**Background**

Snorkellers and divers want a small scooter that straps to an arm, a leg or a cylinder and leaves the hands free. We want a tubular underwater scooter with ducted propulsion. We make components on our own lines and cut our own tooling, so special parts are welcome where they save room; common items are bought. It sells as a premium product: cost matters, but less than staying dry and compact. Volume is 20,000 a year.

**Goals**

- 6.5 kgf (64 N) of thrust and three speeds.
- 98 Wh of battery, and under 100 Wh so that it may fly as cabin baggage.
- 0.93 h at the lowest speed, drawing 105 W.
- Charge, and feed other devices, at up to 100 W through USB-C.
- The motor stops when the trigger is released, the lock is set or the charging port is open.
- Propellers and wearing seals can be changed without taking the dry housing apart.

**Constraints**

- Sealed to IP68 and to 60 m, in sea water and sand.
- At most 420 mm long, 90 mm across with its mount, and 1.7 kg.
- The body is 60 mm in diameter, for our accessory rings.
- Our quick-release socket takes a plug 34.5 × 26 mm, 6 mm high, latched on both long sides. Other brackets use M4 screws at 20 mm pitch.
- The thumb controller plugs into a dovetail bay 17.5 mm wide and touches four contacts on a 22.4 mm radius, 8° apart.
- The port must admit a USB-C plug body of 12.4 × 6.5 mm.
- A finger 10 mm thick must not reach a propeller from either side.
- It stands by itself on a deck sloping 5°.
- A venting cell must not burst the housing.

# The design

**A 98 Wh pack in a 60 mm tube**

The brief fixes the body at 60 mm, so I start with what fits inside. Six 21700 cells of 3.6 V and 4.5 Ah in series give 6 × 3.6 × 4.5 = 97.2 Wh. Cells of 5 Ah would give 108 Wh and break the cabin limit. In single file, six cells are 423 mm long, more than the whole scooter may be. Six in one ring need a 64 mm bore. Two tiers of three fit: each tier spans 48.6 mm, inside a 55.4 mm bore.

At 60 m the water presses with 1,025 × 9.81 × 60 = 0.6 MPa. An aluminium tube with a 2.3 mm wall, bored to 1.6 mm at the ends, sees 0.6 × 30 / 1.6 = 11 MPa there. Stainless at the same wall would add about 0.5 kg and break the mass limit. Plastic could bear the pressure, but the motor and driver lose about 55 W at full thrust, and plastic conducts heat hundreds of times worse than aluminium.

I extrude the hull in 6063 with the mounting rail outside and a key inside. The key clocks everything that slides in, and it backs the rail's blind M4 holes with 2.3 mm of metal, so no bracket screw enters the dry space. The mount block, in PA6-GF30, carries the given plug and bolts on with two M4 screws.

**Thrust from a small duct**

Two propellers with the disc area of one 60 mm propeller would each be 42 mm. With ducts they stand about 105 mm across, over the 90 mm limit. So there is one propeller on the centreline. A flooded motor in the duct would need no shaft seal, but a 42 mm motor leaves only 14 cm² round it, where a 15 mm hub leaves 26.5 cm². I keep the motor dry, in the tail.

The nozzle narrows to 49.6 mm. Less the ring in its mouth, that leaves about 17.6 cm², so 64 N takes √(64 / (1,025 × 0.00176)) = 6 m/s, or 10.5 litres a second. Four blades of 38 mm pitch should do this at 7,300 rpm and 0.53 N m, an estimate still to be tested. The shaft then takes 0.53 × 764 = 405 W, and I allow 460 W from the pack, or 23 A at 20 V under load and 26 A at 18 V. The cells are rated for 45 A.

A frameless 42 × 28 mm inrunner drives directly, with no gears and no encoder. It is rated for 0.5 N m lasting and 0.8 peak, so full thrust runs it 6% over its continuous rating. That stays open: its maker must confirm 0.53 N m for the 12 minutes of a charge, or the motor must grow. At 400 rpm/V it would need more than 18.3 V for 7,300 rpm, and a pack near its 18 V end cannot give that. So it is wound to order for 500 rpm/V. Full thrust then takes 0.53 × 500 / 9.55 = 27.7 A in the windings, and 460 / 27.7 = 16.6 V; with a fuller pack the driver throttles it. Driver and phase leads carry a quarter more current for this, and the driver's transistors are chosen for the 42 A of the 0.8 N m peak.

The stator is bonded into a turned 6061 tail bulkhead, whose flange meets the water. The die-cast A380 end bell holds the front bearing and cools the driver board. Both bearings are 626. A wave spring preloads them with 50 N in the direction of the thrust, so the front one carries 114 N, and 131 N at 60 m, where the water also pushes the shaft in. The 316 shaft carries the blades 55 mm beyond the middle of the rear bearing and bends about 0.06 mm per 10 N of side force, against a tip gap of about 0.75 mm. Two lip seals with grease between them run on hard chrome.

**Closing the ends with one screw**

Each end has two O-rings of 2 mm cord in a 1.6 mm gap, a 20% squeeze. Water pressure holds the ends on at depth; at the surface something else must. Radial screws would have to sit outboard of the O-rings, which lengthens both ends, or else pierce the dry space. Instead an M4 rod runs through the battery from a plate over the motor, and one screw under the port cap draws the nose on.

A plain rod has a stiffness of 8.8 × 193,000 / 168 = 10 kN/mm, so 0.4 mm of length error could mean up to 4 kN on a plastic deck. Three disc springs in series bring the pull to 130 N, or an estimated 80 to 155 N over that error.

The springs also serve a venting cell. The relief valve in the rail opens at 0.5 bar, which puts 127 N on the nose. If the nose lifts, the springs have at most about 1.2 mm left, and the outer O-ring stays in its bore for 1.6 mm. If the tail gives way instead, its outer O-ring has only 1 mm, but the inner one has 7 mm.

The nose bulkhead is clear polycarbonate, so lamps under it can light a ring round the port. It is moulded, then its seal grooves and port thread are turned. The shell over it is flooded and seals nothing.

**Sand, thumbs and fingers**

The lock is a slider in the wet. Its magnet works a Hall switch through the deck, so it needs no seal. A second magnet in the port cap reports that the port is shut. The trigger contacts are read wet, by short pulses, so no direct current eats them.

Sixteen struts stand before the propeller, with about 9.4 mm between them at the throat. An acetal basket puts a bar behind the middle of each gap; acetal lets its rim bend while its catches pass the throat's ledge. At the outlet, seven vanes, a fairing and a ring leave slots of no more than 8 mm.

At 20,000 a year, moulds pay for the plastic pieces. Cage, tail cone and nozzle are PBT-GF30, which hardly swells in water. Their threads are chased afterwards, because a glass-filled ring shrinks oval. The duct and port threads have 0.2 mm of play for sand. Propeller and slider are PA6-GF30, and the cell holders flame-retardant PC-ABS. The duct sleeve and spinner are turned aluminium. Pack plate and cell strips are stamped. Cells, bearings, seals, motor, valve and fasteners are bought.

**Wiring, assembly and service**

Battery and phase leads are 1.5 mm² wire. Two long boards stand beside the cells, one for protection and one for control and charging. The driver's feed ends in ring lugs on screw terminals, so nothing is soldered once the pack is in. The nose's leads lie in a spare turn each, which lets me plug them in with the nose 100 mm clear. No cable crosses a moving joint.

Stator, rotor and end bell go into the tail first, then driver, plate and rod, then the finished pack. The hull slides over, the nose is plugged in and pushed home, and its screw loads the springs. The leak test is made through the valve's hole. Cage, cone, guard, propeller, sleeve and nozzle follow from below. For service, sleeve and nozzle unscrew, the propeller comes off with one M4 screw, and after spinner, finger guard and cone the shaft seals are free with the hull still shut.

**Check against the brief**

- Thrust 64 N: to be tested, with a full pack and again at 18 V under load. Driver and windings lose about 55 / 27.7 = 2 V, so at the end of a charge the motor can still turn (18 − 2) × 500 = 8,000 rpm, against the 7,300 rpm that I estimate for 64 N. If the propeller needs more than that, thrust will fade there. Blade tips at 23 m/s may cavitate near the surface; if they do, the propeller needs wider blades.
- Three speeds: set by the driver; to be tested.
- 98 Wh: missed by 0.8 Wh. The cells must hold 4.55 Ah, for 6 × 3.6 × 4.55 = 98.3 Wh; a make that also bears 460 / 18 = 26 A, for full thrust at the end of a charge, has to be found. Under 100 Wh: met, 97.2, and 98.3 with the larger cells.
- 0.93 h at 105 W: just missed; 97.2 / 105 = 0.926 h with no reserve. The larger cells give 98.3 / 105 = 0.936 h on paper; the run must be timed, since the pack stops at 18 V, when its cells may not be quite empty.
- USB-C at 100 W: designed for 20 V and 5 A; to be tested.
- Motor stops: all three signals are provided; to be tested.
- Seal service without opening the hull: met.
- 60 m and IP68: to be tested, in salt water and sand. The hull has ample margin, 11 MPa against a yield of about 170 MPa. The polycarbonate deck, at an estimated 21 MPa, and the lip seals, at 0.6 MPa and 2.3 m/s, are the weak places. Before release the deck needs a full sum, with the springs' pull, the socket's slot and creep, and the seals' maker must approve that pressure at that speed.
- Size: met, 377 mm long and 79 mm across with the mount.
- Mass: met, 1.4 kg nominal; my sum of the pieces is nearer 1.5 kg.
- Accessory ring: met. Where the rail is milled off, the hull follows its 30 mm radius, and the nose shell continues it. This takes longer to mill than a flat, but a flat's edges would stand 0.6 mm outside the 60 mm circle and stop a plain round ring.
- Socket, brackets and controller: met by the given sizes. The brief gives none for the latches, so their windows must be tried on the real socket and controller.
- USB plug: met on nominal sizes only. The corners of a square-edged plug body pass the port's wall by 0.1 mm, so the socket is potted in a jig. The tolerances of jig and wall have still to be added up.
- 10 mm finger: met, 9.4 mm at the intake and 8 mm at the outlet.
- 5° slope: met. The feet's flats lie 26 mm out and the centre of gravity about 200 mm up, which gives 7°.
- Venting cell: to be tested, once the pressure that its gas builds up behind the valve's 3.5 mm bore is worked out.
- Cost: not costed.

One hazard stays open. The scooter displaces only about 0.8 litre, so it sinks if it comes off its strap. The model has no tether or float yet, and the buyer has still to say which it should be.

**Short by 0.8 Wh**

The model below still has the 4.5 Ah cells. They hold up its release, since with them it misses both the 98 Wh and the 0.93 h of the brief.

design.py (build123d, millimetres) builds the pieces and their assembly, and ends with product, the parts list, where each made piece names the folder of its shop programs. Its other words: bodies: what moves as one, the first standing still; joins: how the copies of a body hold; joints: a tree, each at 0 in the pose drawn; holds_by: the pair that keeps a setting, or hand, or load; stops: copies that meet at the end of a range; followers: pushed along until they touch; cables: drawn only; order: each copy with the way it comes from, and how far; show: about six seconds of the product at work; comes_out: pulls right out; yearly: how many are made in a year; spec: the ratings, loads, sizes and flows of such a product; drives: what moves each axis; balances: it walks, flies, swims or balances; tolerances: datums, sizes and fits that matter, by piece. Part 1 of 3:

FILE: design.py
"""Tubular underwater scooter: one ducted propeller, 98 Wh, 6.5 kgf, 60 m. It stands on its nozzle."""
import math

from build123d import *


# ---------------------------------------------------------------- heights above the floor
LENGTH = 377
Z_PROP = 44
Z_SLEEVE = 26
Z_LIP = 71
Z_CONE = 101
Z_HULL = 124
Z_NOSE = 348

# ---------------------------------------------------------------- hull and rail
HULL_R = 30
HULL_L = Z_NOSE - Z_HULL
BORE_R = 27.7  # as extruded
SEAL_R = 28.4  # bored at both ends
TAIL_BORE, NOSE_BORE = 16, 14
LEAD_IN = (0.4, 1.5)  # for the O-rings
KEY_W, KEY_X = 10, 25  # rib inside the hull, backs the rail's holes and clocks all that slides in
KEY_PLAY = 0.3
KEY_FLAT = KEY_X - KEY_PLAY
RAIL_X, RAIL_W, NECK_W = 35, 15, 12
RAIL_L, RAIL_MID, RAIL_CORNER, RAIL_EDGE = 110, 66.5, 2.5, 1
RAIL_PITCH, RAIL_CUT_W = 20, RAIL_W + 0.4
RAIL_HOLES = [RAIL_MID + RAIL_PITCH * k for k in (2, 1, 0, -1, -2)]  # M4
RAIL_TAP, RAIL_DRILL, RAIL_POINT = 6.1, 7.1, 0.6  # leaves a floor as thick as the hull's wall
VALVE_AT, VALVE_HEAD, VALVE_RING_R = RAIL_MID - RAIL_PITCH / 2, (10, 2), 3.5
VALVE_THREAD, VALVE_PITCH, VALVE_L, VALVE_BORE = 6, 0.75, 7, 3.5
FACE_SEAL_R, FACE_SEAL_T = 4.25, 0.8  # recess for an O-ring 6 x 1, under the valve and under the nose screw
SPIGOT_R = SEAL_R - 0.05
GROOVE_R, GROOVE_W = SEAL_R - 1.6, 2.7  # for O-rings 53 x 2

# ---------------------------------------------------------------- mount block
BLOCK_AT = RAIL_MID + RAIL_PITCH / 2
BLOCK_L, BLOCK_W, BLOCK_T = 38, 28, 3
PLUG_L, PLUG_W, PLUG_H, PLUG_WALL = 34.5, 26, 6, 2.2
LATCH_L, LATCH_H, LATCH_CORNER = 14.5, 4, 1
LATCH_BACK = 5.5  # from the middle to the back of each latch bar
LUG_L, LUG_W, LUG_H = 4, 3, 2.5

# ---------------------------------------------------------------- motor
STATOR_R, STATOR_BORE_R, STACK_L, SLOTS = 21, 12, 28, 12
COIL_R, COIL_BORE_R, COIL_END = 19.5, 13, 6
ROTOR_R, POLES = 11.5, 10
BEARING_BORE, BEARING_D, BEARING_W = 6, 19, 6  # 626
WAVE_T = 1.5
LIP_SEAL_D, LIP_SEAL_W = 12, 4  # 6 x 12 x 4

# ---------------------------------------------------------------- tail bulkhead, from the hull's end
FLANGE_T = 2
TAIL_GROOVES = (2.5, 8.5)
TAIL_SPIGOT, BARREL_R, BARREL_H = 15, 26, 38
WAIST = (23.5, TAIL_SPIGOT, 26)  # radius, from, to
PILOT_R, PILOT_END = 23, -8
TAIL_FACE, TAIL_FACE_R = -20, 17.5
MOTOR_FLOOR, BEARING_FLOOR, SEAL_FLOOR, BOSS_END = -7.5, -18.2, -20.5, -29
BOSS_THREAD, FINE_PITCH = 18, 1
CAGE_SCREW_R, CAGE_SCREWS = 13.8, (45, 135, 225, 315)
BELL_SCREW_R, BELL_SCREWS = 23.5, (30, 150, 210, 330)
M3_TAP, M3_DRILL = 8, 10
ANODISE = 0.015  # the film on a face; half grows outward, so a bore closes by as much, and is cut that much larger

# ---------------------------------------------------------------- end bell and driver
Z_BELL = Z_HULL + BARREL_H
BELL_R, BELL_T, BELL_LEDGE = 27.3, 4, 2.2
BELL_PILOT, BELL_BOSS_R = 2.5, 12
PAD_SHEET, PAD_T = 1, 0.8  # thermal pad as cut, as squeezed
PAD_R, PAD_NOTCH_R, PAD_CORNER, PAD_HOLE, POST_PAD_R = 21, 18.1, 1.5, 4, 3.2
POST_R, POSTS, POST_H = 22.5, (60, 180, 300), 10
POST_TAP, POST_STUD = 6.5, 6
PHASE_R, PHASES, PHASE_WINDOW = 16, (-36, 0, 36), 5.5
BOARD_T = 1.6
FEED_X, FEED_PADS, FEED_WELL = 22.5, (6.6, 2.2), 5.5  # the battery's plus and minus on the driver: out along the battery board's side, and across
DRIVER_R = 26
Z_DRIVER = Z_BELL + BELL_T + PAD_T

# ---------------------------------------------------------------- shaft, from its lower end
Z_SHAFT = Z_PROP - 0.4  # the washer seats on the shaft, and leaves the hub free
Z_BEARINGS = (Z_HULL + BEARING_FLOOR + WAVE_T, Z_BELL - BEARING_W)
SHAFT_D, JOURNAL_D, ROTOR_SEAT_D, COLLAR_D = 5.94, 6.005, 7.96, 9.5  # the seal track before its chrome; journals k5; the rotor is bonded on its seat
SHAFT_L = Z_BELL - Z_SHAFT
SHAFT_TAP, SHAFT_DRILL = 8.5, 11
PIN_D, PIN_L, PIN_HOLE, PIN_SINK = 2.5, 12, 2.6, 3.4  # ISO 2338, a slip fit; the propeller's hub keeps it in

# ---------------------------------------------------------------- spinner and propeller
HUB_R, HUB_H = 7.5, 22
SPINNER_H, SPINNER_SPIGOT, SPINNER_SPIGOT_R = 18.5, 18, 4.6
PIN_BELOW = 3  # under the spinner's shoulder
Z_SPINNER = Z_PROP + HUB_H
PROP_R, BLADES, PROP_PITCH = 30, 4, 38
BLADE_Z, BLADE_SPAN, BLADE_CAMBER = 11, 32, 0.5
BLADE_ROOT_T, BLADE_TIP_T, BLADE_EDGE_T = 3.4, 1.6, 0.6  # along the axis

# ---------------------------------------------------------------- intake cage, from the underside of its lip
DUCT_R, LIP_H = 35, 2.5
THROAT_R, LEDGE = 30.6, 0.8
CAGE_THREAD, NOZZLE_THREAD, DUCT_PITCH, DUCT_THREAD_L, RUN_OUT = 67, 66, 1.5, 9, 2.3
DUCT_PLAY = 0.2  # off the diameter of both male threads, for sand, salt and the sleeve's anodising
LINER_L, LINER_END_R = Z_LIP - Z_SLEEVE - DUCT_THREAD_L - 0.5, 30.95
BOWL_R, BOWL_TOP = 26, Z_HULL - FLANGE_T - Z_LIP
BOWL_END_R, BOWL_END = 18.5, Z_CONE - Z_LIP
BOWL_FLOOR = Z_HULL + TAIL_FACE - Z_LIP
RIBS, RIB_T, RIB_TAPER, RIB_ROUND = 16, 2.5, 0.115, 0.6
RIB_TOP_R, RIB_FOOT_R, RIB_INNER_R, RIB_STUB_R = 31.4, 33.8, 28.6, 29.6

# ---------------------------------------------------------------- finger guard and tail cone
GUARD_R, GUARD_RIM, GUARD_H, GUARD_TOP_R = 31.1, 1.6, 23, 15.8
GUARD_RIB_T, GUARD_LOBE_R, GUARD_BORE_R, GUARD_NOTCH_R = 1.2, 30.1, 28.8, 29
GUARD_CATCHES, CATCH_W, NOTCH_FLARE = 4, 5, 1.6
CONE_H, CONE_TIP_R, CONE_WALL = 15, 4.4, 2
CONE_THREAD_L, CONE_FINGER_Z = 5, -6.2

# ---------------------------------------------------------------- sleeve and nozzle
SLEEVE_L, SLEEVE_END_R, SLEEVE_TAPER = Z_LIP - Z_SLEEVE, 34.3, 12
EXIT_Z, EXIT_R, EXIT_OUTER_R = 1.5, 24.8, 27
FEET, FOOT_AT, FOOT_R, FOOT_T, FOOT_H, FOOT_ROUND = 6, 14, 30.2, 1.8, 20, 0.5
VANES, VANE_TOP, VANE_T = 7, 30, 1.2
FAIRING_TOP, FAIRING_END, FAIRING_R = 39, 12, 8
VANE_RING_R = 16.5  # leaves no slot wider than 8 mm for a finger

# ---------------------------------------------------------------- battery
CELL_D, CELL_L, CELL_R, CELLS = 21.4, 70.5, 13.6, (60, 180, 300)  # 21700
POCKET_R, CUP_WALL, CUP_H = 10.95, 1.25, 8
CUP_R = CELL_R + POCKET_R - CELL_D / 2  # each cup lies out by its play, so the gap pad presses its cell on the inner walls and stays squeezed
HUB_FROM, HUB_TO = 3.5, 11  # the inner walls, between the cells
HOLDER_R, HOLDER_T, WEB_T, SEAT_H, WELD_HOLE = 27.2, 2, 1.8, 0.2, 8
STRIP_T, STRIP_W, STRIP_AIM, STRIP_TAIL, STRIP_PLAY, STRIP_CORNER = 0.3, 6, 110, 3, 0.15, 0.5
PADDLE, GATE_L, LINK_GATE_W = 10, 13, 7.4  # a strip's end under a cell; the gap in a cup's wall through which it leaves
TAB_L, TAB_LUG_H, TAB_BEND_R, LINK_L = 12.8, 6, 0.4, 12.5
INSULATOR = (11.5, 20.2, 0.25)  # fish-paper ring on a cell's shoulder: bore, outside, thickness
CELL_BUTTON = 0.3
JOGGLE_AT, JOGGLE_ANGLE, JOGGLE_R, JOGGLE_H = 5.5, 30, 0.4, WEB_T / 2 - STRIP_T
BRIDGE_FROM, BRIDGE_TO, BRIDGE_TAB, TONGUE_W = 7.2, 14.5, 17.5, 4
PLATE_T, WASHER_T = 3, 1.2
FOAM_SHEET, FOAM_T, FOAM_R, FOAM_HOLE = 3, 2, 18, 4.5  # as cut, as squeezed; it grips the rod's sleeve
SIDE_BOARD_W, SIDE_BOARD_L, SIDE_BOARD_X = 28, 141.5, 19.25  # clear of the upper holder even with cells of 69.8
GUIDE_H, LEAD_NOTCH = 4, 20
GAP_PAD_L, GAP_PAD_W, GAP_PAD_T, GAP_PAD_CORNER, GAP_PAD_AT = 40, 8, 4, 1.5, 38
GAP_PAD_X = (CELL_R + CELL_D / 2 + BORE_R - GAP_PAD_T) / 2 - 0.1
NTC_L, NTC_W, NTC_T, NTC_AT, NTC_AIM = 25, 3.6, 0.5, 26, 105
BATTERY_SIDE, CONTROL_SIDE = 120, 240
Z_PLATE = Z_DRIVER + BOARD_T + POST_H
Z_PACK = Z_PLATE + PLATE_T + FOAM_T
Z_TIER_1 = Z_PACK + HOLDER_T + STRIP_T
Z_WEB = Z_TIER_1 + CELL_L
Z_TIER_2 = Z_WEB + WEB_T
Z_PACK_TOP = Z_TIER_2 + CELL_L + STRIP_T + HOLDER_T
Z_SIDE_BOARD = Z_PACK + HOLDER_T
Z_ROD_NUT = Z_PACK_TOP + FOAM_T + WASHER_T
ROD_L, JAM_NUT_L, ROD_NUT_L, ROD_HOLE = 168, 2, 10, 5.2
Z_ROD_TOP = Z_ROD_NUT + JAM_NUT_L + 4
# The rod slides in the pack plate and hangs on disc springs under it. They pull nose and tail onto the hull with 130 N,
# and with 80 to 155 N over the 0.4 mm either way that the lengths and the heat add up to: 11 MPa in the deck at most.
DISCS, DISC_BORE, DISC_D, DISC_T, DISC_H = 3, 8.2, 16, 0.4, 0.65  # EN 16983 C 16, at its fitted height; free 0.9
GUIDE_NUT_L, GUIDE_HOLE, SPRING_SEAT_T = 5, (8.4, 7.2, 1.5), 1  # the hole keeps the nut, and so the rod, from turning
Z_SPRING_SEAT = Z_PLATE - DISCS * DISC_H
# the driver's two leads end in ring lugs, screwed to terminals that are soldered into the battery board
TERMINALS = ((24, 3.7), (37.5, -2.5))  # plus and minus, along and across the board; the plus lead is too short for the wrong one
TERMINAL_FLANGE, TERMINAL_SHANK, TERMINAL_HOLE = (7, 1), (4.2, 3.5), 4.4  # across, high
LUG_RING_D, LUG_T, LUG_BARREL, LUG_REACH, SEMS_T = 6.4, 0.8, (4.1, 5), 11, 0.7

# ---------------------------------------------------------------- nose, from the hull's end
NOSE_H, NOSE_TOP_R, NOSE_ARC = 20, 22.8, 54
NOSE_SEAM = 0.2  # the shell stays clear of the hull's end, so that only the bulkhead seats
NOSE_INSIDE = ((27.6, 2), (22.1, 16.6))
RING_R, RING_BORE_R, RING_T, RING_SKIRT_R, RING_L = 20.3, 16.7, 1.8, 18.7, 8
SLOT_L, SLOT_H, SLOT_Z, SLOT_BORDER = 19.6, 6.2, 11.1, 0.6
NOTCH_W, NOTCH_Z, NOTCH_R, NOTCH_WALL = 17.5, 4.5, 21.3, 1.6
BAY_LATCH_X, BAY_LATCH_Z = (20, 23), 8.5  # windows for the plug's two latches
CONTACT_R, CONTACTS = 22.4, (-12, -4, 4, 12)
CONTACT_D, CONTACT_COLLAR, CONTACT_UP, CONTACT_DOWN = 1.2, (2, 0.8), 7, 9
DECK_TOP, DECK_BOTTOM, SKIRT_R = 2, -2, 24.4
NOSE_GROOVES = (-11, -5.8)
FORK_R, FORK_W, FORK_H = 27.4, 22, 2.5
NECK_R, NECK_H = 16.6, 16.4
CAP_THREAD, CAP_PITCH, CAP_THREAD_AT = 26, 1.5, (6, 13)
CAP_PLAY = 0.2  # off the diameter of the cap's thread, so that it runs by hand in sand and salt
NECK_THREAD_AT, NECK_MOUTH_R = (5, CAP_THREAD_AT[1] - 1), CAP_THREAD / 2 + 0.15  # the mouth clears the cap's plain shank
USB_X, USB_SHELL, USB_MOUTH, USB_H = -7.1, (8.94, 3.26), (8.34, 2.56), 7  # USB Type-C receptacle
SPACER_D, NOSE_SCREW_L = 6, 8
PORT_R, PORT_GAP, PORT_SCREW_R, PORT_SCREWS = 24, 2.5, 14.8, (0, 120, 240)
Z_PORT = Z_NOSE + DECK_BOTTOM - PORT_GAP - BOARD_T
CAP_R, CAP_DISH = 16.4, 1
CAP_T, CAP_END, CAP_BORE_R, CAP_SEAL_R = 2, 3, 10.6, 15.45  # for an O-ring 26 x 2
GRIP_W, GRIP_H, GRIP_PEAK = 9, LENGTH - Z_NOSE - NOSE_H, -7
MAGNET_D, MAGNET_T = 4, 2  # south pole down
CAP_MAGNET_D, CAP_MAGNET_T, CAP_MAGNET_Z, CAP_POST_R = 8, 3, 4.8, 5.3  # south pole down
SLIDER_SWING, KNOB_L, KNOB_H, KNOB_RIB_PITCH = 23, 9, 5.6, 2.8
SHUTTER_SPAN, SHUTTER_T, SHUTTER_TOP = 40, 1.4, 15.8
TRACK_R, SHOE_T, SLIDER_MAGNET_AT = 17.5, 4.8, (5.5, -20.4)
PLUNGER_D, PLUNGER_L, PLUNGER_R, BALL_D, DETENT_DEPTH = 3, 7, 17.6, 2, 0.35  # GN 614.3, its face at PLUNGER_R
BALL_R = TRACK_R - DETENT_DEPTH + BALL_D / 2
DETENT_Z = DECK_TOP + 0.1 + SHOE_T / 2


def polar(r, angle):
    return r * math.cos(math.radians(angle)), r * math.sin(math.radians(angle))


def beside(angle, out, across):
    """A place that lies out from the axis at an angle, and then across, clockwise."""
    return tuple(u + v for u, v in zip(polar(out, angle), polar(across, angle - 90)))


def circle_of(r, angles, z=0):
    """Places on a bolt circle."""
    return [(*polar(r, a), z) for a in angles]


def outline(points, plane=Plane.XZ):
    """A closed sketch. A point's third number is the radius of the arc that leads to it, clockwise if positive."""
    with BuildSketch(plane) as sketch:
        with BuildLine():
            for a, b in zip(points, points[1:] + points[:1]):
                if len(b) > 2:
                    RadiusArc(a[:2], b[:2], b[2])
                else:
                    Line(a[:2], b[:2])
        make_face()
    return sketch.sketch


def band(r0, r1, z0, z1):
    """The section of a plain ring."""
    return outline([(r0, z0), (r1, z0), (r1, z1), (r0, z1)])


def sector(points, middle, half):
    """A section, turned to where a revolve of twice the angle half begins."""
    return outline(points, Plane.XZ.rotated((0, 0, middle - half)))


# ================================================================ hull
RAIL_SECTION = [(BORE_R + 0.5, -NECK_W / 2), (HULL_R + 1, -NECK_W / 2), (HULL_R + 2.2, -RAIL_W / 2),
                (RAIL_X - RAIL_EDGE, -RAIL_W / 2), (RAIL_X, RAIL_EDGE - RAIL_W / 2)]
RAIL_SECTION += [(x, -y) for x, y in reversed(RAIL_SECTION)]


def hull_section():
    with BuildSketch() as section:
        Circle(HULL_R)
        Circle(BORE_R, mode=Mode.SUBTRACT)
        with Locations((KEY_X + 1.8, 0)):
            RectangleRounded(3.6, KEY_W, 0.5)
    return section.sketch


def seal_bore(depth):
    """A hull end's bore, from the mouth inward."""
    return [(SEAL_R + LEAD_IN[0], 0), (SEAL_R, LEAD_IN[1]), (SEAL_R, depth)]


TAIL_MOUTH = [*seal_bore(TAIL_BORE), (BORE_R - 0.1, TAIL_BORE + 1.6)]  # the slope leads the gap pads in
VALVE_SEAT = ((VALVE_HEAD[0] + 0.2, VALVE_HEAD[1] + 0.1), (2 * FACE_SEAL_R, VALVE_HEAD[1] + 0.1 + FACE_SEAL_T))  # across, deep


def make_hull():
    with BuildPart() as rail:
        with BuildSketch(Plane.YZ.offset(HULL_R - 1)):
            with Locations((0, RAIL_MID)):
                RectangleRounded(RAIL_CUT_W, RAIL_L, RAIL_CORNER)
        extrude(amount=RAIL_X - HULL_R + 1)
        chamfer(rail.edges().group_by(Axis.X)[-1], RAIL_EDGE)
        with BuildSketch():
            Polygon(*RAIL_SECTION, align=None)
        extrude(amount=HULL_L, mode=Mode.INTERSECT)
    with BuildPart() as hull:
        extrude(hull_section(), HULL_L)
        # the rail is extruded with the tube, and milled off at both ends down to the tube's own radius, for the accessory rings
        add(rail.part)
        revolve(outline([(0, 0), *TAIL_MOUTH, (0, TAIL_MOUTH[-1][1])]), Axis.Z, mode=Mode.SUBTRACT)
        revolve(outline([(r, HULL_L - z) for r, z in [(0, 0), *seal_bore(NOSE_BORE), (0, NOSE_BORE)]]), Axis.Z, mode=Mode.SUBTRACT)
        with Locations(Plane.YZ.offset(RAIL_X)):
            with Locations(*[(0, z) for z in RAIL_HOLES]):
                CounterSinkHole(2, 2.3, RAIL_TAP, 90)
                Hole(1.65, RAIL_DRILL)
            with Locations(*[(0, z, -RAIL_DRILL) for z in RAIL_HOLES]):
                Cone(0, 1.65, RAIL_POINT, align=(Align.CENTER, Align.CENTER, Align.MAX), mode=Mode.SUBTRACT)
            with Locations((0, VALVE_AT)):
                Hole(VALVE_THREAD / 2, RAIL_X - KEY_X + 1)
                for d, depth in VALVE_SEAT:
                    Hole(d / 2, depth)
    return hull.part


def latch_window():
    with BuildSketch(Plane.XZ) as window:
        with Locations((0, BLOCK_T + 0.2 + LATCH_H / 2)):
            RectangleRounded(LATCH_L, LATCH_H, LATCH_CORNER)
    return window.sketch


def make_mount_block():
    """The plug of the quick release. z points away from the rail, x runs along it."""
    with BuildPart() as block:
        with BuildSketch():
            RectangleRounded(BLOCK_L, BLOCK_W, 3)
        extrude(amount=BLOCK_T, taper=1)
        with BuildSketch(Plane.XY.offset(BLOCK_T)):
            RectangleRounded(PLUG_L, PLUG_W, 4)
        extrude(amount=PLUG_H, taper=1.5)
        fillet(block.edges().group_by(Axis.Z)[-1], 0.8)
        # the pocket leaves a wide bar over each window
        with BuildSketch(Plane.XY.offset(BLOCK_T + PLUG_H)) as pocket:
            Rectangle(PLUG_L - 2 * PLUG_WALL, PLUG_W - 2 * PLUG_WALL)
            with GridLocations(0, 2 * LATCH_BACK + PLUG_W, 1, 2):
                Rectangle(LATCH_L + 2 * PLUG_WALL, PLUG_W, mode=Mode.SUBTRACT)
            fillet(pocket.vertices(), 1.5)
        extrude(amount=-PLUG_H, taper=1.5, mode=Mode.SUBTRACT)
        # lugs astride the rail
        with BuildSketch():
            with GridLocations(BLOCK_L - LUG_L - 0.4, RAIL_W + 0.3 + LUG_W, 2, 2):
                RectangleRounded(LUG_L, LUG_W, 0.8)
        extrude(amount=-LUG_H, taper=1)
        # windows for the socket's latches
        extrude(latch_window(), BLOCK_W, both=True, mode=Mode.SUBTRACT)
        with Locations((-RAIL_PITCH / 2, 0, BLOCK_T), (RAIL_PITCH / 2, 0, BLOCK_T)):
            CounterSinkHole(2.25, 4.5, BLOCK_T, 90)
    return block.part


# ================================================================ drive
TAIL_FRONT = [(BARREL_R - 0.5, BARREL_H), (BARREL_R, BARREL_H - 0.5), (BARREL_R, TAIL_SPIGOT), (SPIGOT_R - 0.5, TAIL_SPIGOT), (SPIGOT_R, TAIL_SPIGOT - 1.5),
              (SPIGOT_R, 0), (HULL_R, 0), (HULL_R, -FLANGE_T)]
TAIL_REAR = [(BOSS_THREAD / 2 - 1.5, BOSS_END), (BOSS_THREAD / 2, BOSS_END + 1.8), (BOSS_THREAD / 2, TAIL_FACE), (TAIL_FACE_R, TAIL_FACE),
             (PILOT_R - 1, PILOT_END - 4), (PILOT_R, PILOT_END), (PILOT_R, -FLANGE_T), (HULL_R, -FLANGE_T)]
TAIL_RELIEF = (BOSS_THREAD / 2 - 0.8, TAIL_FACE - 2, TAIL_FACE)
STATOR_SEAT_R, BEARING_SEAT_R, SEAL_SEAT_R = ((d + ANODISE) / 2 for d in (2 * STATOR_R, BEARING_D, LIP_SEAL_D))
MOTOR_BORE = [(STATOR_R + 0.5, BARREL_H), (STATOR_SEAT_R, BARREL_H - 0.5), (STATOR_SEAT_R, 0), (COIL_R + 0.5, 0), (COIL_R + 0.5, MOTOR_FLOOR),
              (BEARING_D / 2 + 0.5, MOTOR_FLOOR), (BEARING_SEAT_R, MOTOR_FLOOR - 0.5),
              (BEARING_SEAT_R, BEARING_FLOOR), (6.5, BEARING_FLOOR), (6.5, BEARING_FLOOR - 0.8)]
LIP_SEAL_BORE = [(LIP_SEAL_D / 2 + 0.3, BOSS_END), (SEAL_SEAT_R, BOSS_END + 0.8), (SEAL_SEAT_R, SEAL_FLOOR)]
SHAFT_HOLE = 7


def make_tail_bulkhead():
    """Closes the hull, and houses stator, rear bearing and shaft seals."""
    with BuildPart() as tail:
        bore = [*MOTOR_BORE, (SHAFT_HOLE / 2, MOTOR_BORE[-1][1]), (SHAFT_HOLE / 2, SEAL_FLOOR), *reversed(LIP_SEAL_BORE)]
        revolve(outline([*TAIL_REAR[:-1], *reversed(TAIL_FRONT), *bore]), Axis.Z)
        for z in TAIL_GROOVES:
            revolve(band(GROOVE_R, HULL_R, z, z + GROOVE_W), Axis.Z, mode=Mode.SUBTRACT)
        revolve(band(WAIST[0], HULL_R, *WAIST[1:]), Axis.Z, mode=Mode.SUBTRACT)
        revolve(band(TAIL_RELIEF[0], BOSS_THREAD / 2, *TAIL_RELIEF[1:]), Axis.Z, mode=Mode.SUBTRACT)
        # a flat for the hull's key
        with Locations((KEY_FLAT, 0, WAIST[2])):
            Box(BARREL_R, 2 * BARREL_R, BARREL_H, align=(Align.MIN, Align.CENTER, Align.MIN), mode=Mode.SUBTRACT)
        with Locations(*circle_of(BELL_SCREW_R, BELL_SCREWS, BARREL_H), *[Location(p, (180, 0, 0)) for p in circle_of(CAGE_SCREW_R, CAGE_SCREWS, TAIL_FACE)]):
            Cylinder(1.5, M3_TAP, align=(Align.CENTER, Align.CENTER, Align.MAX), mode=Mode.SUBTRACT)
            Cylinder(1.25, M3_DRILL, align=(Align.CENTER, Align.CENTER, Align.MAX), mode=Mode.SUBTRACT)
    return tail.part


BELL_BORE = [(BEARING_D / 2 + 0.4, -BEARING_W), (BEARING_D / 2, 0.4 - BEARING_W), (BEARING_D / 2, 0), (6.5, 0), (6.5, 0.8)]
BELL_SEAT = [(STATOR_R - 0.42, -BELL_PILOT), (STATOR_R - 0.02, 0.4 - BELL_PILOT), (STATOR_R - 0.02, 0), (BELL_R, 0)]


def feed_well():
    with BuildSketch() as well:
        with Locations(beside(BATTERY_SIDE, FEED_X + 4 - FEED_WELL / 2, sum(FEED_PADS) / 2)):
            RectangleRounded(8, FEED_PADS[0] - FEED_PADS[1] + FEED_WELL, 2, rotation=BATTERY_SIDE)
    return well.sketch


def key_notch(grow=0):
    with BuildSketch() as notch:
        with Locations((KEY_FLAT + 3, 0)):
            RectangleRounded(6 + 2 * grow, KEY_W + 2 * (KEY_PLAY + grow), 0.6 + grow)
    return notch.sketch


def make_end_bell():
    """Carries the front bearing and the thrust, and is the driver's heat sink."""
    with BuildPart() as bell:
        revolve(outline([(0, 0.8), *reversed(BELL_BORE), (BELL_BOSS_R, -BEARING_W), (BELL_BOSS_R + 0.4, 0), (STATOR_R - 2, 0), (STATOR_R - 1.7, -BELL_PILOT),
                         *BELL_SEAT, (BELL_R - 0.2, BELL_T), (0, BELL_T)]), Axis.Z)
        with Locations(*circle_of(POST_R, POSTS, BELL_T)):
            Cone(POST_PAD_R, POST_PAD_R - 0.2, PAD_T, align=(Align.CENTER, Align.CENTER, Align.MIN))
        with Locations(*circle_of(POST_R, POSTS, BELL_T + PAD_T)):
            Hole(1.5, BELL_T + PAD_T)
        # ledges for the screw heads and under the battery leads' ends, open to the rim
        with BuildSketch(Plane.XY.offset(BELL_T)):
            for angle in BELL_SCREWS:
                with Locations(polar(BELL_SCREW_R + 3, angle)):
                    SlotCenterToCenter(6, 7, rotation=angle)
            add(feed_well())
        extrude(amount=BELL_LEDGE - BELL_T, taper=5, mode=Mode.SUBTRACT)
        with Locations(*circle_of(BELL_SCREW_R, BELL_SCREWS, BELL_LEDGE)):
            Hole(1.7, BELL_LEDGE)
        # windows for the phase leads, notch for the hull's key
        with BuildSketch(Plane.XY.offset(BELL_T)):
            with Locations(*[polar(PHASE_R, a) for a in PHASES]):
                Circle(PHASE_WINDOW / 2)
            add(key_notch(BELL_T * math.tan(math.radians(4))))
        extrude(amount=-BELL_T, taper=4, mode=Mode.SUBTRACT)
    return bell.part


SHOULDERS = (Z_BEARINGS[0] + BEARING_W - Z_SHAFT, Z_HULL - Z_SHAFT, Z_BEARINGS[1] - Z_SHAFT)
JOURNAL_FROM = Z_BEARINGS[0] - Z_SHAFT - 0.5
SHAFT_REAR = [(SHAFT_D / 2 - 0.3, 0), (SHAFT_D / 2, 0.8), (SHAFT_D / 2, JOURNAL_FROM - 0.5),
              (JOURNAL_D / 2, JOURNAL_FROM), (JOURNAL_D / 2, SHOULDERS[0]), (COLLAR_D / 2, SHOULDERS[0])]
SHAFT_FRONT = [(JOURNAL_D / 2 - 0.4, SHAFT_L), (JOURNAL_D / 2, SHAFT_L - 0.4), (JOURNAL_D / 2, SHOULDERS[2]), (ROTOR_SEAT_D / 2 - 0.3, SHOULDERS[2]),
               (ROTOR_SEAT_D / 2, SHOULDERS[2] - 1), (ROTOR_SEAT_D / 2, SHOULDERS[1]), (COLLAR_D / 2, SHOULDERS[1])]
SHAFT_PIN_AT = Z_SPINNER - PIN_BELOW - Z_SHAFT


def make_shaft():
    with BuildPart() as shaft:
        revolve(outline([(0, 0), *SHAFT_REAR, *reversed(SHAFT_FRONT), (0, SHAFT_L)]), Axis.Z)
        with Locations(Location((0, 0, 0), (180, 0, 0))):
            CounterSinkHole(2, 2.2, SHAFT_TAP, 60)
            Hole(1.65, SHAFT_DRILL)
        # both mouths of the pin's hole are countersunk, since the seals' lips pass them
        with Locations(*[Plane((side * SHAFT_D / 2, 0, SHAFT_PIN_AT), z_dir=(side, 0, 0)) for side in (1, -1)]):
            CounterSinkHole(PIN_HOLE / 2, PIN_SINK / 2, SHAFT_D, 90)
    return shaft.part


SPINNER_DOME = [(3.4, SPINNER_H), (HUB_R, SPINNER_H - 6.7, HUB_R + 0.05), (HUB_R, 0)]
SPINNER_STEM = [(SPINNER_SPIGOT_R - 0.6, -SPINNER_SPIGOT), (SPINNER_SPIGOT_R - 0.2, 0.4 - SPINNER_SPIGOT), (SPINNER_SPIGOT_R, 0), (HUB_R, 0)]
SPINNER_BORE = 6


def make_spinner():
    with BuildPart() as spinner:
        revolve(outline([(SPINNER_BORE / 2, SPINNER_H), *SPINNER_DOME, *reversed(SPINNER_STEM[:-1]), (SPINNER_BORE / 2 + 0.3, -SPINNER_SPIGOT),
                         (SPINNER_BORE / 2, 0.3 - SPINNER_SPIGOT)]), Axis.Z)
        with Locations((0, 0, -PIN_BELOW)):
            Cylinder(PIN_D / 2 + 0.1, 2 * HUB_R, rotation=(0, 90, 0), mode=Mode.SUBTRACT)
    return spinner.part


def blade_height(angle):
    """The middle of a blade: a right-handed helix with camber. Its swirl, on the vanes, screws nozzle and sleeve tight."""
    return BLADE_Z + PROP_PITCH * angle / 360 + BLADE_CAMBER * (1 - (angle / BLADE_SPAN) ** 2)


def blade():
    """A square-tipped blade for a duct, lofted from trailing to leading edge."""
    sections = []
    for k in range(-4, 5):
        angle, full = BLADE_SPAN * k / 4, 1 - (k / 4) ** 2
        z = blade_height(angle)
        root, tip = ((BLADE_EDGE_T + (t - BLADE_EDGE_T) * full) / 2 for t in (BLADE_ROOT_T, BLADE_TIP_T))
        sections.append(outline([(HUB_R - 1, z - root), (PROP_R + 1, z - tip), (PROP_R + 1, z + tip), (HUB_R - 1, z + root)], Plane.XZ.rotated((0, 0, angle))))
    with BuildPart() as one:
        loft(sections)
        with BuildSketch() as plan:
            add(outline([(0, 0), polar(PROP_R, 3 - BLADE_SPAN), (*polar(PROP_R, BLADE_SPAN - 3), -PROP_R)], Plane.XY))
            fillet(plan.vertices().group_by(Axis.X)[-1], 4)
        extrude(amount=HUB_H, mode=Mode.INTERSECT)
    return one.part


def make_propeller():
    one = blade()
    with BuildPart() as propeller:
        revolve(outline([(3.05, 0), (HUB_R - 0.6, 0), (HUB_R, 0.6), (HUB_R + 0.15, BLADE_Z), (HUB_R, HUB_H),
                         (SPINNER_SPIGOT_R + 0.3, HUB_H), (SPINNER_SPIGOT_R + 0.08, HUB_H - 0.3),
                         (SPINNER_SPIGOT_R - 0.15, 3), (3.38, 3), (3.08, 2.7)]), Axis.Z)
        with PolarLocations(0, BLADES, 45):
            add(one)
        # slot for the drive pin, whose closed ends keep it in
        with BuildSketch(Plane.XY.offset(HUB_H)):
            RectangleRounded(PIN_L + 0.6, PIN_D + 0.2, 0.3)
        extrude(amount=-PIN_BELOW - PIN_D / 2 - 0.3, taper=0.8, mode=Mode.SUBTRACT)
        with BuildSketch(Plane.XY.offset(HUB_H)):
            RectangleRounded(PIN_L + 1.4, PIN_D + 1, 0.7)
        extrude(amount=-1, taper=25, mode=Mode.SUBTRACT)
    return propeller.part


# ================================================================ duct
RIB_RIDGE = ((BOWL_R, BOWL_TOP), (THROAT_R, LEDGE))


def cage_rib():
    """A strut, thickest along the line from the bowl's rim to the throat and thinner toward both edges."""
    (r0, z0), (r1, z1) = RIB_RIDGE
    ridge = lambda z: r0 + (r1 - r0) * (z - z0) / (z1 - z0)
    half, edge = RIB_T / 2, RIB_T / 2 - 8 * RIB_TAPER
    lens = lambda z: outline([(ridge(z) - 8, -edge), (ridge(z), -half), (ridge(z) + 8, -edge), (ridge(z) + 8, edge), (ridge(z), half), (ridge(z) - 8, edge)],
                             Plane.XY.offset(z))
    with BuildPart() as rib:
        loft([lens(-3), lens(BOWL_TOP + 4)], ruled=True)
        side = [(BOWL_R - 1.5, BOWL_TOP), (HULL_R + 0.1, BOWL_TOP), (HULL_R + 0.15, BOWL_TOP + FLANGE_T),
                (RIB_TOP_R - 0.5, BOWL_TOP + FLANGE_T), (RIB_TOP_R, BOWL_TOP - 0.5),
                (RIB_FOOT_R, LIP_H - 0.5), (THROAT_R + 1.5, -2), (THROAT_R + 0.3, -2), (RIB_STUB_R + 0.1, 0.3), (RIB_STUB_R, LIP_H), (RIB_INNER_R, LIP_H),
                (BOWL_R + 0.9, BOWL_TOP - 14), (BOWL_R - 1.5, BOWL_TOP - 7)]
        extrude(outline(side), RIB_T, both=True, mode=Mode.INTERSECT)
        fillet([e for e in rib.edges() if e.center().X > RIB_TOP_R and e.length > BOWL_TOP / 2], RIB_ROUND)
        # its stub is pointed below, to find a notch of the guard
        for way in (1, -1):
            point = [(way * 0.3, -2), (way * RIB_T, -2), (way * RIB_T, LEDGE), (way * half, LEDGE)]
            extrude(outline(point, Plane.YZ), DUCT_R, both=True, mode=Mode.SUBTRACT)
    return rib.part


def make_intake_cage():
    """Bowl, sixteen struts and the duct's liner in one piece."""
    rib = cage_rib()
    with BuildPart() as cage:
        revolve(outline([(BOSS_THREAD / 2 + 0.4, BOWL_END), (BOWL_END_R, BOWL_END), (BOWL_R - 0.4, BOWL_TOP - 8, -16), (BOWL_R, BOWL_TOP), (PILOT_R + 0.6, BOWL_TOP),
                         (PILOT_R + 0.15, BOWL_TOP - 0.5), (PILOT_R + 0.05, BOWL_TOP - 8),
                         (BOWL_END_R, BOWL_FLOOR, 13.5), (BOSS_THREAD / 2 + 0.3, BOWL_FLOOR)]), Axis.Z)
        revolve(outline([(THROAT_R, LEDGE), (GUARD_R + 0.3, LEDGE), (GUARD_R + 0.4, LIP_H - 0.6),
                         (GUARD_R + 1, LIP_H), (DUCT_R - 0.75, LIP_H), (DUCT_R - 0.03, LIP_H - 0.7, 1), (DUCT_R, 0),
                         (CAGE_THREAD / 2 + 0.045, 0), (CAGE_THREAD / 2 - 0.055, -DUCT_THREAD_L),
                         (CAGE_THREAD / 2 - 1, -DUCT_THREAD_L - 1), (CAGE_THREAD / 2 - 1.3, -LINER_L),
                         (LINER_END_R, -LINER_L)]), Axis.Z)
        with PolarLocations(0, RIBS):
            add(rib)
        with Locations(*[Location(p, (180, 0, 0)) for p in circle_of(CAGE_SCREW_R, CAGE_SCREWS, BOWL_END)]):
            CounterSinkHole(1.7, 3.4, BOWL_FLOOR - BOWL_END, 90)
    return cage.part


def make_tail_cone():
    """Screws onto the bulkhead, hides the cage's screws and keeps the shaft seals in."""
    with BuildPart() as cone:
        revolve(outline([(BOWL_END_R, 0), (BOWL_END_R - 0.03, -0.9), (CONE_TIP_R + 2.6, 1.8 - CONE_H, -70),
                         (CONE_TIP_R - 0.2, -CONE_H, 5), (SHAFT_HOLE / 2, -CONE_H),
                         (SHAFT_HOLE / 2, CONE_WALL - CONE_H), (CONE_TIP_R + 1, CONE_WALL + 0.8 - CONE_H),
                         (BOSS_THREAD / 2, CONE_FINGER_Z - 1.4), (BOSS_THREAD / 2, -0.3),
                         (BOSS_THREAD / 2 + 1.7, -0.3), (BOSS_THREAD / 2 + 1.9, -4.6), (BOSS_THREAD / 2 + 2.9, -4.6), (BOWL_END_R - 2.4, 0)]), Axis.Z)
        for k in range(4):
            finger = [(CONE_TIP_R, CONE_FINGER_Z), (BOSS_THREAD / 2 + 0.5, CONE_FINGER_Z), (BOSS_THREAD / 2 + 0.5, CONE_FINGER_Z - 1.7),
                      (CONE_TIP_R + 1.6, CONE_WALL + 0.3 - CONE_H), (CONE_TIP_R - 0.2, CONE_WALL - 0.3 - CONE_H)]
            extrude(outline(finger, Plane.XZ.rotated((0, 0, 90 * k))), 0.6, both=True)
    return cone.part


def make_finger_guard():
    """A basket whose wavy rim sits between the cage's struts. Four lobes catch on the throat's ledge; the rim bends to let them pass, and a push on its tab frees each."""
    with BuildPart() as notch:
        walls = ((0, 0), (0.4, 0), (GUARD_RIM, NOTCH_FLARE))
        loft([outline([(GUARD_NOTCH_R, -y), (DUCT_R, -y), (DUCT_R, y), (GUARD_NOTCH_R, y)], Plane.XY.offset(z))
              for z, flare in walls for y in [RIB_T / 2 + 0.3 + flare]], ruled=True)
    with BuildPart() as catch:
        revolve(outline([(GUARD_LOBE_R - 1, 0), (GUARD_R, 0), (GUARD_R, 0.6), (GUARD_LOBE_R + 0.1, GUARD_RIM + 0.4), (GUARD_LOBE_R, 2 * GUARD_RIM + 0.4),
                         (GUARD_LOBE_R - 1, 2 * GUARD_RIM + 0.4)]), Axis.Z)
        Box(DUCT_R, CATCH_W, 2 * GUARD_H, align=(Align.MIN, Align.CENTER, Align.CENTER), mode=Mode.INTERSECT)
    with BuildPart() as bar:
        extrude(outline([(GUARD_BORE_R - 0.7, 0.2), (GUARD_LOBE_R - 0.3, 0.2), (GUARD_LOBE_R - 0.3, GUARD_RIM - 0.2),
                         (GUARD_TOP_R - 0.6, GUARD_H - 0.3), (GUARD_TOP_R - 1.2, GUARD_H - 0.3),
                         (GUARD_TOP_R - 1.2, GUARD_H - 2.4)]), GUARD_RIB_T / 2, both=True)
    with BuildPart() as guard:
        revolve(band(GUARD_BORE_R, GUARD_LOBE_R, 0, GUARD_RIM), Axis.Z)
        with BuildSketch():
            with PolarLocations(GUARD_NOTCH_R - 0.3, RIBS, 180 / RIBS):
                RectangleRounded(2, RIB_T + 2 * NOTCH_FLARE + 2.4, 0.9)
        extrude(amount=GUARD_RIM)
        with PolarLocations(0, RIBS, 180 / RIBS):
            add(notch.part, mode=Mode.SUBTRACT)
        with PolarLocations(0, GUARD_CATCHES):
            add(catch.part)
        revolve(outline([(GUARD_TOP_R - 1.6, GUARD_H - 2.2), (GUARD_TOP_R, GUARD_H - 2.2), (GUARD_TOP_R, GUARD_H - 0.5),
                         (GUARD_TOP_R - 0.5, GUARD_H), (GUARD_TOP_R - 1.6, GUARD_H)]), Axis.Z)
        with PolarLocations(0, RIBS):
            add(bar.part)
    return guard.part


SLEEVE_OUTSIDE = [(DUCT_R - 0.2, SLEEVE_L), (DUCT_R, SLEEVE_L - 0.2), (DUCT_R, SLEEVE_TAPER), (SLEEVE_END_R, 0, 103)]
MOUTH_L, MOUTH_PLAY = RUN_OUT + 0.4, 0.15
SLEEVE_RELIEF = (CAGE_THREAD / 2 + 0.3, DUCT_THREAD_L, SLEEVE_L - DUCT_THREAD_L)  # radius, from, to


def make_duct_sleeve():
    with BuildPart() as sleeve:
        revolve(outline([*SLEEVE_OUTSIDE, (NOZZLE_THREAD / 2, 0), (NOZZLE_THREAD / 2, SLEEVE_L / 2),
                         (CAGE_THREAD / 2, SLEEVE_L / 2), (CAGE_THREAD / 2, SLEEVE_L)]), Axis.Z)
        revolve(band(THROAT_R, *SLEEVE_RELIEF), Axis.Z, mode=Mode.SUBTRACT)
        # each mouth clears its partner's run-out, and centres it
        revolve(band(THROAT_R, NOZZLE_THREAD / 2 + MOUTH_PLAY, 0, MOUTH_L), Axis.Z, mode=Mode.SUBTRACT)
        revolve(band(THROAT_R, CAGE_THREAD / 2 + MOUTH_PLAY, SLEEVE_L - MOUTH_L, SLEEVE_L), Axis.Z, mode=Mode.SUBTRACT)
    return sleeve.part


VANE_EDGE = ((FAIRING_R + 0.5, FAIRING_END), (EXIT_R, EXIT_Z + 1))


def vane_edge(r):
    """The height of the vanes' trailing edge."""
    (r0, z0), (r1, z1) = VANE_EDGE
    return z0 + (z1 - z0) * (r - r0) / (r1 - r0)


def stator_vanes():
    """Vanes, the fairing behind the propeller's hub, and the ring between them."""
    with BuildPart() as vane:
        loft([outline([(FAIRING_R - 1, -t), (DUCT_R, -t), (DUCT_R, t), (FAIRING_R - 1, t)], Plane.XY.offset(z))
              for z, t in ((0, VANE_T / 2 + 0.3), (VANE_TOP - 3, VANE_T / 2), (VANE_TOP, 0.4))], ruled=True)
    with BuildPart() as vanes:
        revolve(outline([(0, FAIRING_TOP), (FAIRING_R - 2, FAIRING_TOP), (FAIRING_R - 0.3, FAIRING_TOP - 1.7, 1.7),
                         (FAIRING_R, FAIRING_END - 1), (FAIRING_R - 1.8, FAIRING_END - 1),
                         (FAIRING_R - 2.1, FAIRING_TOP - 1.8), (0, FAIRING_TOP - 1.8)]), Axis.Z)
        with PolarLocations(0, VANES, 10):
            add(vane.part)
        revolve(outline([(0, FAIRING_END), *VANE_EDGE, (EXIT_R + 1.2, EXIT_Z + 1), (LINER_END_R - 0.6, 12), (LINER_END_R + 1, Z_SLEEVE),
                         (LINER_END_R + 1, FAIRING_TOP + 1), (0, FAIRING_TOP + 1)]), Axis.Z, mode=Mode.INTERSECT)
        # the ring runs on to the exit, and is thickest where the vanes end
        inner, outer = ([(r - way * 0.15, EXIT_Z + 1), (r, vane_edge(r)), (r - way * 0.2, FAIRING_END + 1)] for way in (-1, 1) for r in [VANE_RING_R + way * 0.85])
        revolve(outline(outer + inner[::-1]), Axis.Z)
    return vanes.part

def make_nozzle():
    """Narrows the jet. Its fixed vanes take out the swirl, and it stands on six fins."""
    top = Z_SLEEVE + DUCT_THREAD_L
    with BuildPart() as foot:
        loft([outline([(EXIT_R + 1, -t), (r, -t), (r, t), (EXIT_R + 1, t)], Plane.XY.offset(z))
              for z, r, t in ((0, FOOT_R, FOOT_T / 2), (FOOT_H, FOOT_R + 3, FOOT_T / 2 + 0.25))])
        fillet([e for e in foot.edges() if e.center().X > EXIT_R + 2 and e.center().Z < FOOT_H - 1], FOOT_ROUND)
        extrude(outline([(EXIT_R, EXIT_Z + 0.4), (EXIT_R + 1.4, EXIT_Z + 0.4), (LINER_END_R - 0.6, 12), (LINER_END_R + 1, FOOT_H), (EXIT_R, FOOT_H)]),
                FOOT_T, both=True, mode=Mode.SUBTRACT)
    with BuildPart() as nozzle:
        revolve(outline([(EXIT_R + 0.4, EXIT_Z), (EXIT_OUTER_R, EXIT_Z), (SLEEVE_END_R - 0.03, Z_SLEEVE - 1.2, -52), (SLEEVE_END_R, Z_SLEEVE),
                         (NOZZLE_THREAD / 2 + 0.04, Z_SLEEVE), (NOZZLE_THREAD / 2 - 0.05, top - 1),
                         (NOZZLE_THREAD / 2 - 1, top), (LINER_END_R + 0.05, top), (LINER_END_R - 0.05, Z_SLEEVE), (EXIT_R, EXIT_Z + 1, 48)]), Axis.Z)
        add(stator_vanes())
        with PolarLocations(0, FEET):
            add(foot.part)
    return nozzle.part


# ================================================================ battery
def paddle(x, y):
    """The eight corners of a strip's end about a cell's axis, anticlockwise from -x."""
    a, b = PADDLE / 2, STRIP_W / 2
    return [(x + u, y + v) for u, v in ((-a, -b), (-b, -a), (b, -a), (a, -b), (a, b), (b, a), (-b, a), (-a, b))]


def tab_outline(length):
    corners = paddle(0, 0)
    return [*corners[:4], (length, -STRIP_W / 2), (length, STRIP_W / 2), *corners[4:]]


BRIDGE_PADDLE = paddle(*polar(CELL_R, 60))
BRIDGE_OUTLINE = [(BRIDGE_TAB, TONGUE_W / 2), (BRIDGE_TO, TONGUE_W / 2), (BRIDGE_PADDLE[4][0], STRIP_W), *BRIDGE_PADDLE[4:], BRIDGE_PADDLE[0], (BRIDGE_FROM, TONGUE_W / 2)]
BRIDGE_OUTLINE += [(x, -y) for x, y in reversed(BRIDGE_OUTLINE)]


def strip_plan(corners):
    with BuildSketch() as plan:
        Polygon(*corners, align=None)
        fillet(plan.vertices(), STRIP_CORNER)
    return plan.sketch


def cups(z, way):
    """Three closed cups that share their inner walls; they stand at z and point up (1) or down (-1)."""
    r, tip = POCKET_R + CUP_WALL, z + way * CUP_H
    with BuildPart() as outside:
        revolve(outline([(0, z), (r, z), (r - 0.1, tip), (0, tip)]), Axis.Z)
    with BuildPart() as pocket:
        revolve(outline([(0, z), (POCKET_R, z), (POCKET_R + 0.1, tip - way * 0.6), (POCKET_R + 0.4, tip), (0, tip)]), Axis.Z)
    with BuildPart() as walls:
        with PolarLocations(CUP_R, len(CELLS), CELLS[0]):
            add(outside.part)
        revolve(outline([(0, z), (HUB_TO, z), (HUB_TO - 0.1, tip), (0, tip)]), Axis.Z)
        with PolarLocations(CUP_R, len(CELLS), CELLS[0]):
            add(pocket.part, mode=Mode.SUBTRACT)
        revolve(outline([(0, z), (HUB_FROM, z), (HUB_FROM + 0.1, tip), (0, tip)]), Axis.Z, mode=Mode.SUBTRACT)
    return walls.part


def gate(cell, width, z, way):
    """The gap in a cup's wall through which a tab or link leaves its cell. The next cell's wall stays whole."""
    with BuildPart() as gap:
        with BuildSketch(Plane.XY.offset(z)):
            with Locations(Location(polar(CELL_R, cell), cell + STRIP_AIM)):
                Rectangle(GATE_L, width, align=(Align.MIN, Align.CENTER))
        extrude(amount=way * (CUP_H + 1), taper=-1)
    return gap.part


def bridge_gate(valley):
    """The gap for a bridge. It leaves the inner wall as a post in the bridge's notch."""
    x, y = BRIDGE_FROM - STRIP_PLAY, polar(CELL_R, 60)[1]
    far = polar(GATE_L, 40)
    with BuildPart() as gap:
        with BuildSketch(Plane.XY.offset(HOLDER_T).rotated((0, 0, valley))):
            Polygon((x, -y), (x + far[0], far[1] - y), (x + far[0], y - far[1]), (x, y), align=None)
        extrude(amount=CUP_H + 1, taper=-1)
    return gap.part


def end_holder(tab_cell):
    """Takes three cells, with a pocket for the tab under one and for the bridge under the other two."""
    valley = tab_cell + 180
    walls, gates = cups(HOLDER_T, 1), (gate(tab_cell, STRIP_W + 2 * STRIP_PLAY, HOLDER_T, 1), bridge_gate(valley))
    tab, bridge = (offset(strip_plan(corners), STRIP_PLAY) for corners in (tab_outline(TAB_L), BRIDGE_OUTLINE))
    x0, x1, y = SIDE_BOARD_X - 1.2, SIDE_BOARD_X + BOARD_T + 0.2, SIDE_BOARD_W / 2 + 0.15
    with BuildPart() as holder:
        with BuildSketch():
            Circle(HOLDER_R)
            Circle(ROD_HOLE / 2, mode=Mode.SUBTRACT)
            with PolarLocations(CELL_R, len(CELLS), CELLS[0]):
                Circle(WELD_HOLE / 2, mode=Mode.SUBTRACT)  # for the welder's beam
            add(key_notch(), mode=Mode.SUBTRACT)
            with PolarLocations(x1 + 5.3, 2, BATTERY_SIDE, 2 * (CONTROL_SIDE - BATTERY_SIDE)):
                RectangleRounded(10, LEAD_NOTCH, 2, mode=Mode.SUBTRACT)  # for the leads
        extrude(amount=HOLDER_T)
        add(walls)
        # raised floors in the cups, a little lower than the strips that lie in them
        with BuildSketch(Plane.XY.offset(HOLDER_T)):
            with PolarLocations(CUP_R, len(CELLS), CELLS[0]):
                Circle(POCKET_R + CUP_WALL / 2)
            Circle(HUB_FROM + 1)
            Circle(ROD_HOLE / 2, mode=Mode.SUBTRACT)
            with PolarLocations(CELL_R, len(CELLS), CELLS[0]):
                Circle(WELD_HOLE / 2, mode=Mode.SUBTRACT)
            with Locations(Location(polar(CELL_R, tab_cell), tab_cell + STRIP_AIM)):
                add(tab, mode=Mode.SUBTRACT)
            add(bridge, rotation=valley, mode=Mode.SUBTRACT)
        extrude(amount=SEAT_H)
        add(gates, mode=Mode.SUBTRACT)
        # corner guides for the two long boards
        for angle in (BATTERY_SIDE, CONTROL_SIDE):
            for side in (1, -1):
                corner = [(x0, y), (x1, y), (x1, y - 3.5), (x1 + 1.3, y - 3.5), (x1 + 1.3, y + 0.5), (x1 + 0.5, y + 1.3), (x0, y + 1.3)]
                extrude(outline([(u, side * v) for u, v in corner[::side]], Plane.XY.offset(HOLDER_T).rotated((0, 0, angle))), GUIDE_H, taper=1)
    return holder.part


def make_end_holder():
    """At the tail, with the pack's minus."""
    return end_holder(CELLS[0])


def make_top_holder():
    """At the nose, with the pack's plus; it goes on upside down."""
    return end_holder(CELLS[1])


def make_middle_holder():
    walls = cups(WEB_T, 1), cups(0, -1)
    gates = [gate(cell, LINK_GATE_W, z, way) for cell in CELLS for z, way in ((WEB_T, 1), (0, -1))]
    with BuildPart() as holder:
        with PolarLocations(CUP_R, len(CELLS), CELLS[0]):
            Cone(POCKET_R + CUP_WALL + 0.07, POCKET_R + CUP_WALL + 0.03, WEB_T, align=(Align.CENTER, Align.CENTER, Align.MIN))
        Cone(HUB_TO + 0.07, HUB_TO + 0.03, WEB_T, align=(Align.CENTER, Align.CENTER, Align.MIN))
        with BuildSketch(Plane.XY.offset(WEB_T)):
            Circle(ROD_HOLE / 2)
            for angle in CELLS:
                with Locations(Location(polar(CELL_R, angle), angle + STRIP_AIM)):
                    with Locations((GATE_L, 0)):
                        RectangleRounded(GATE_L + STRIP_TAIL + 0.3, LINK_GATE_W, 0.5, align=(Align.MAX, Align.CENTER))
        extrude(amount=-WEB_T, taper=1, mode=Mode.SUBTRACT)
        add(walls)
        add(gates, mode=Mode.SUBTRACT)
    return holder.part


def make_cell_bridge():
    """Joins two columns of cells; its tongue takes the sense wire."""
    with BuildPart() as bridge:
        extrude(strip_plan(BRIDGE_OUTLINE), STRIP_T)
    return bridge.part


def make_cell_tab():
    """The pack's plus or minus. Its lead is soldered along the upright lug and sleeved before the tab goes near a cell."""
    r, t = TAB_BEND_R, STRIP_T
    plan = strip_plan(tab_outline(TAB_L + 2))
    side = outline([(-PADDLE, 0), (TAB_L - r, 0), (TAB_L + t, r + t, -r - t), (TAB_L + t, TAB_LUG_H), (TAB_L, TAB_LUG_H), (TAB_L, r + t), (TAB_L - r, t, r), (-PADDLE, t)])
    with BuildPart() as tab:
        extrude(plan, TAB_LUG_H)
        extrude(side, PADDLE, both=True, mode=Mode.INTERSECT)
        fillet(tab.edges().filter_by(Axis.X).group_by(Axis.Z)[-1], STRIP_CORNER)
    return tab.part


JOGGLE_SLANT = (JOGGLE_H - (2 * JOGGLE_R + STRIP_T) * (1 - polar(1, JOGGLE_ANGLE)[0])) / polar(1, JOGGLE_ANGLE)[1]


def make_cell_link():
    """Welded to a cell's end before the tiers meet. Two lie face to face, and their tips are welded together in the valley between the cells."""
    r, t, (c, s) = JOGGLE_R, STRIP_T, polar(1, JOGGLE_ANGLE)
    x0, x1, h = JOGGLE_AT, JOGGLE_AT + (2 * r + t) * s + JOGGLE_SLANT * c, JOGGLE_H
    with BuildPart() as link:
        under = [(-STRIP_TAIL, 0), (x0, 0), (x0 + (r + t) * s, (r + t) * (1 - c), -r - t), (x1 - r * s, h - r * (1 - c)), (x1, h, r), (LINK_L, h)]
        over = [(LINK_L, h + t), (x1, h + t), (x1 - (r + t) * s, h + t - (r + t) * (1 - c), -r - t), (x0 + r * s, t + r * (1 - c)), (x0, t, r), (-STRIP_TAIL, t)]
        extrude(outline(under + over), STRIP_W / 2, both=True)
    return link.part


PLATE_EYE, PLATE_WAIST = 4.7, 12
PLATE_OUTLINE = [p for a in POSTS for p in (polar(PLATE_WAIST, a - 60), *[beside(a, POST_R + PLATE_EYE, side * PLATE_EYE) for side in (1, -1)])]


def make_pack_plate():
    """Bears the battery, and the springs that pull the centre rod."""
    with BuildPart() as plate:
        with BuildSketch() as plan:
            Polygon(*PLATE_OUTLINE, align=None)
            fillet(plan.vertices(), 3)
            RectangleRounded(*GUIDE_HOLE, mode=Mode.SUBTRACT)
            with Locations(*circle_of(POST_R, POSTS)):
                Circle(1.7, mode=Mode.SUBTRACT)
        extrude(amount=PLATE_T)
    return plate.part


def make_foam_pad():
    with BuildPart() as pad:
        with BuildSketch():
            Circle(FOAM_R)
            Circle(FOAM_HOLE / 2, mode=Mode.SUBTRACT)
        extrude(amount=FOAM_SHEET)
    return pad.part


def make_gap_pad():
    """Leads a cell's heat to the hull. It sticks to the cell, and its outer face is a film on which the hull slides."""
    with BuildPart() as pad:
        with BuildSketch():
            RectangleRounded(GAP_PAD_L, GAP_PAD_W, GAP_PAD_CORNER)
        extrude(amount=GAP_PAD_T)
    return pad.part


PAD_EDGE = [p for a in POSTS for p in (polar(PAD_R, a - 60), beside(a, POST_R - 1, 4.5), polar(PAD_NOTCH_R, a), beside(a, POST_R - 1, -4.5))]


def make_thermal_pad():
    """Lies between the driver and the end bell, notched for the bell's three posts."""
    with BuildPart() as pad:
        with BuildSketch() as plan:
            Polygon(*PAD_EDGE, align=None)
            fillet(plan.vertices(), PAD_CORNER)
            with Locations(*circle_of(PHASE_R, PHASES)):
                Circle(PAD_HOLE / 2, mode=Mode.SUBTRACT)
        extrude(amount=PAD_SHEET)
    return pad.part


# ================================================================ boards
# where leads and plugs sit: along the long boards from the tail, and across them
LEAD_HOLE = 2.15
DRIVER_PLUG = (21.3, -3.9)  # out along the control board's side, and across
CELLS_MINUS_PAD, CELLS_PLUS_PAD = (68.6, -0.9), (119, 0)
SENSE_AT, SENSE_PLUG_Y = 86, 9
NTC_PADS = ((90, 1), (90, 3.4))
LINK_PLUG, CONTROL_DRIVER_PLUG = (8, 3.6), (7.5, -7.5)  # the link's plug lies mirrored on the battery board
CONTROL_POWER_PLUG, CONTROL_SIGNAL_PLUG = (132, 7.6), (133.4, -5.2)


def make_driver_board():
    with BuildPart() as board:
        with BuildSketch():
            Circle(DRIVER_R)
            with Locations((KEY_FLAT, 0)):
                Rectangle(DRIVER_R, 2 * DRIVER_R, align=(Align.MIN, Align.CENTER), mode=Mode.SUBTRACT)
            with Locations(*circle_of(POST_R, POSTS)):
                Circle(1.6, mode=Mode.SUBTRACT)
            with Locations(*circle_of(PHASE_R, PHASES), *[beside(BATTERY_SIDE, FEED_X, across) for across in FEED_PADS]):
                Circle(LEAD_HOLE / 2, mode=Mode.SUBTRACT)
        extrude(amount=BOARD_T)
    return board.part
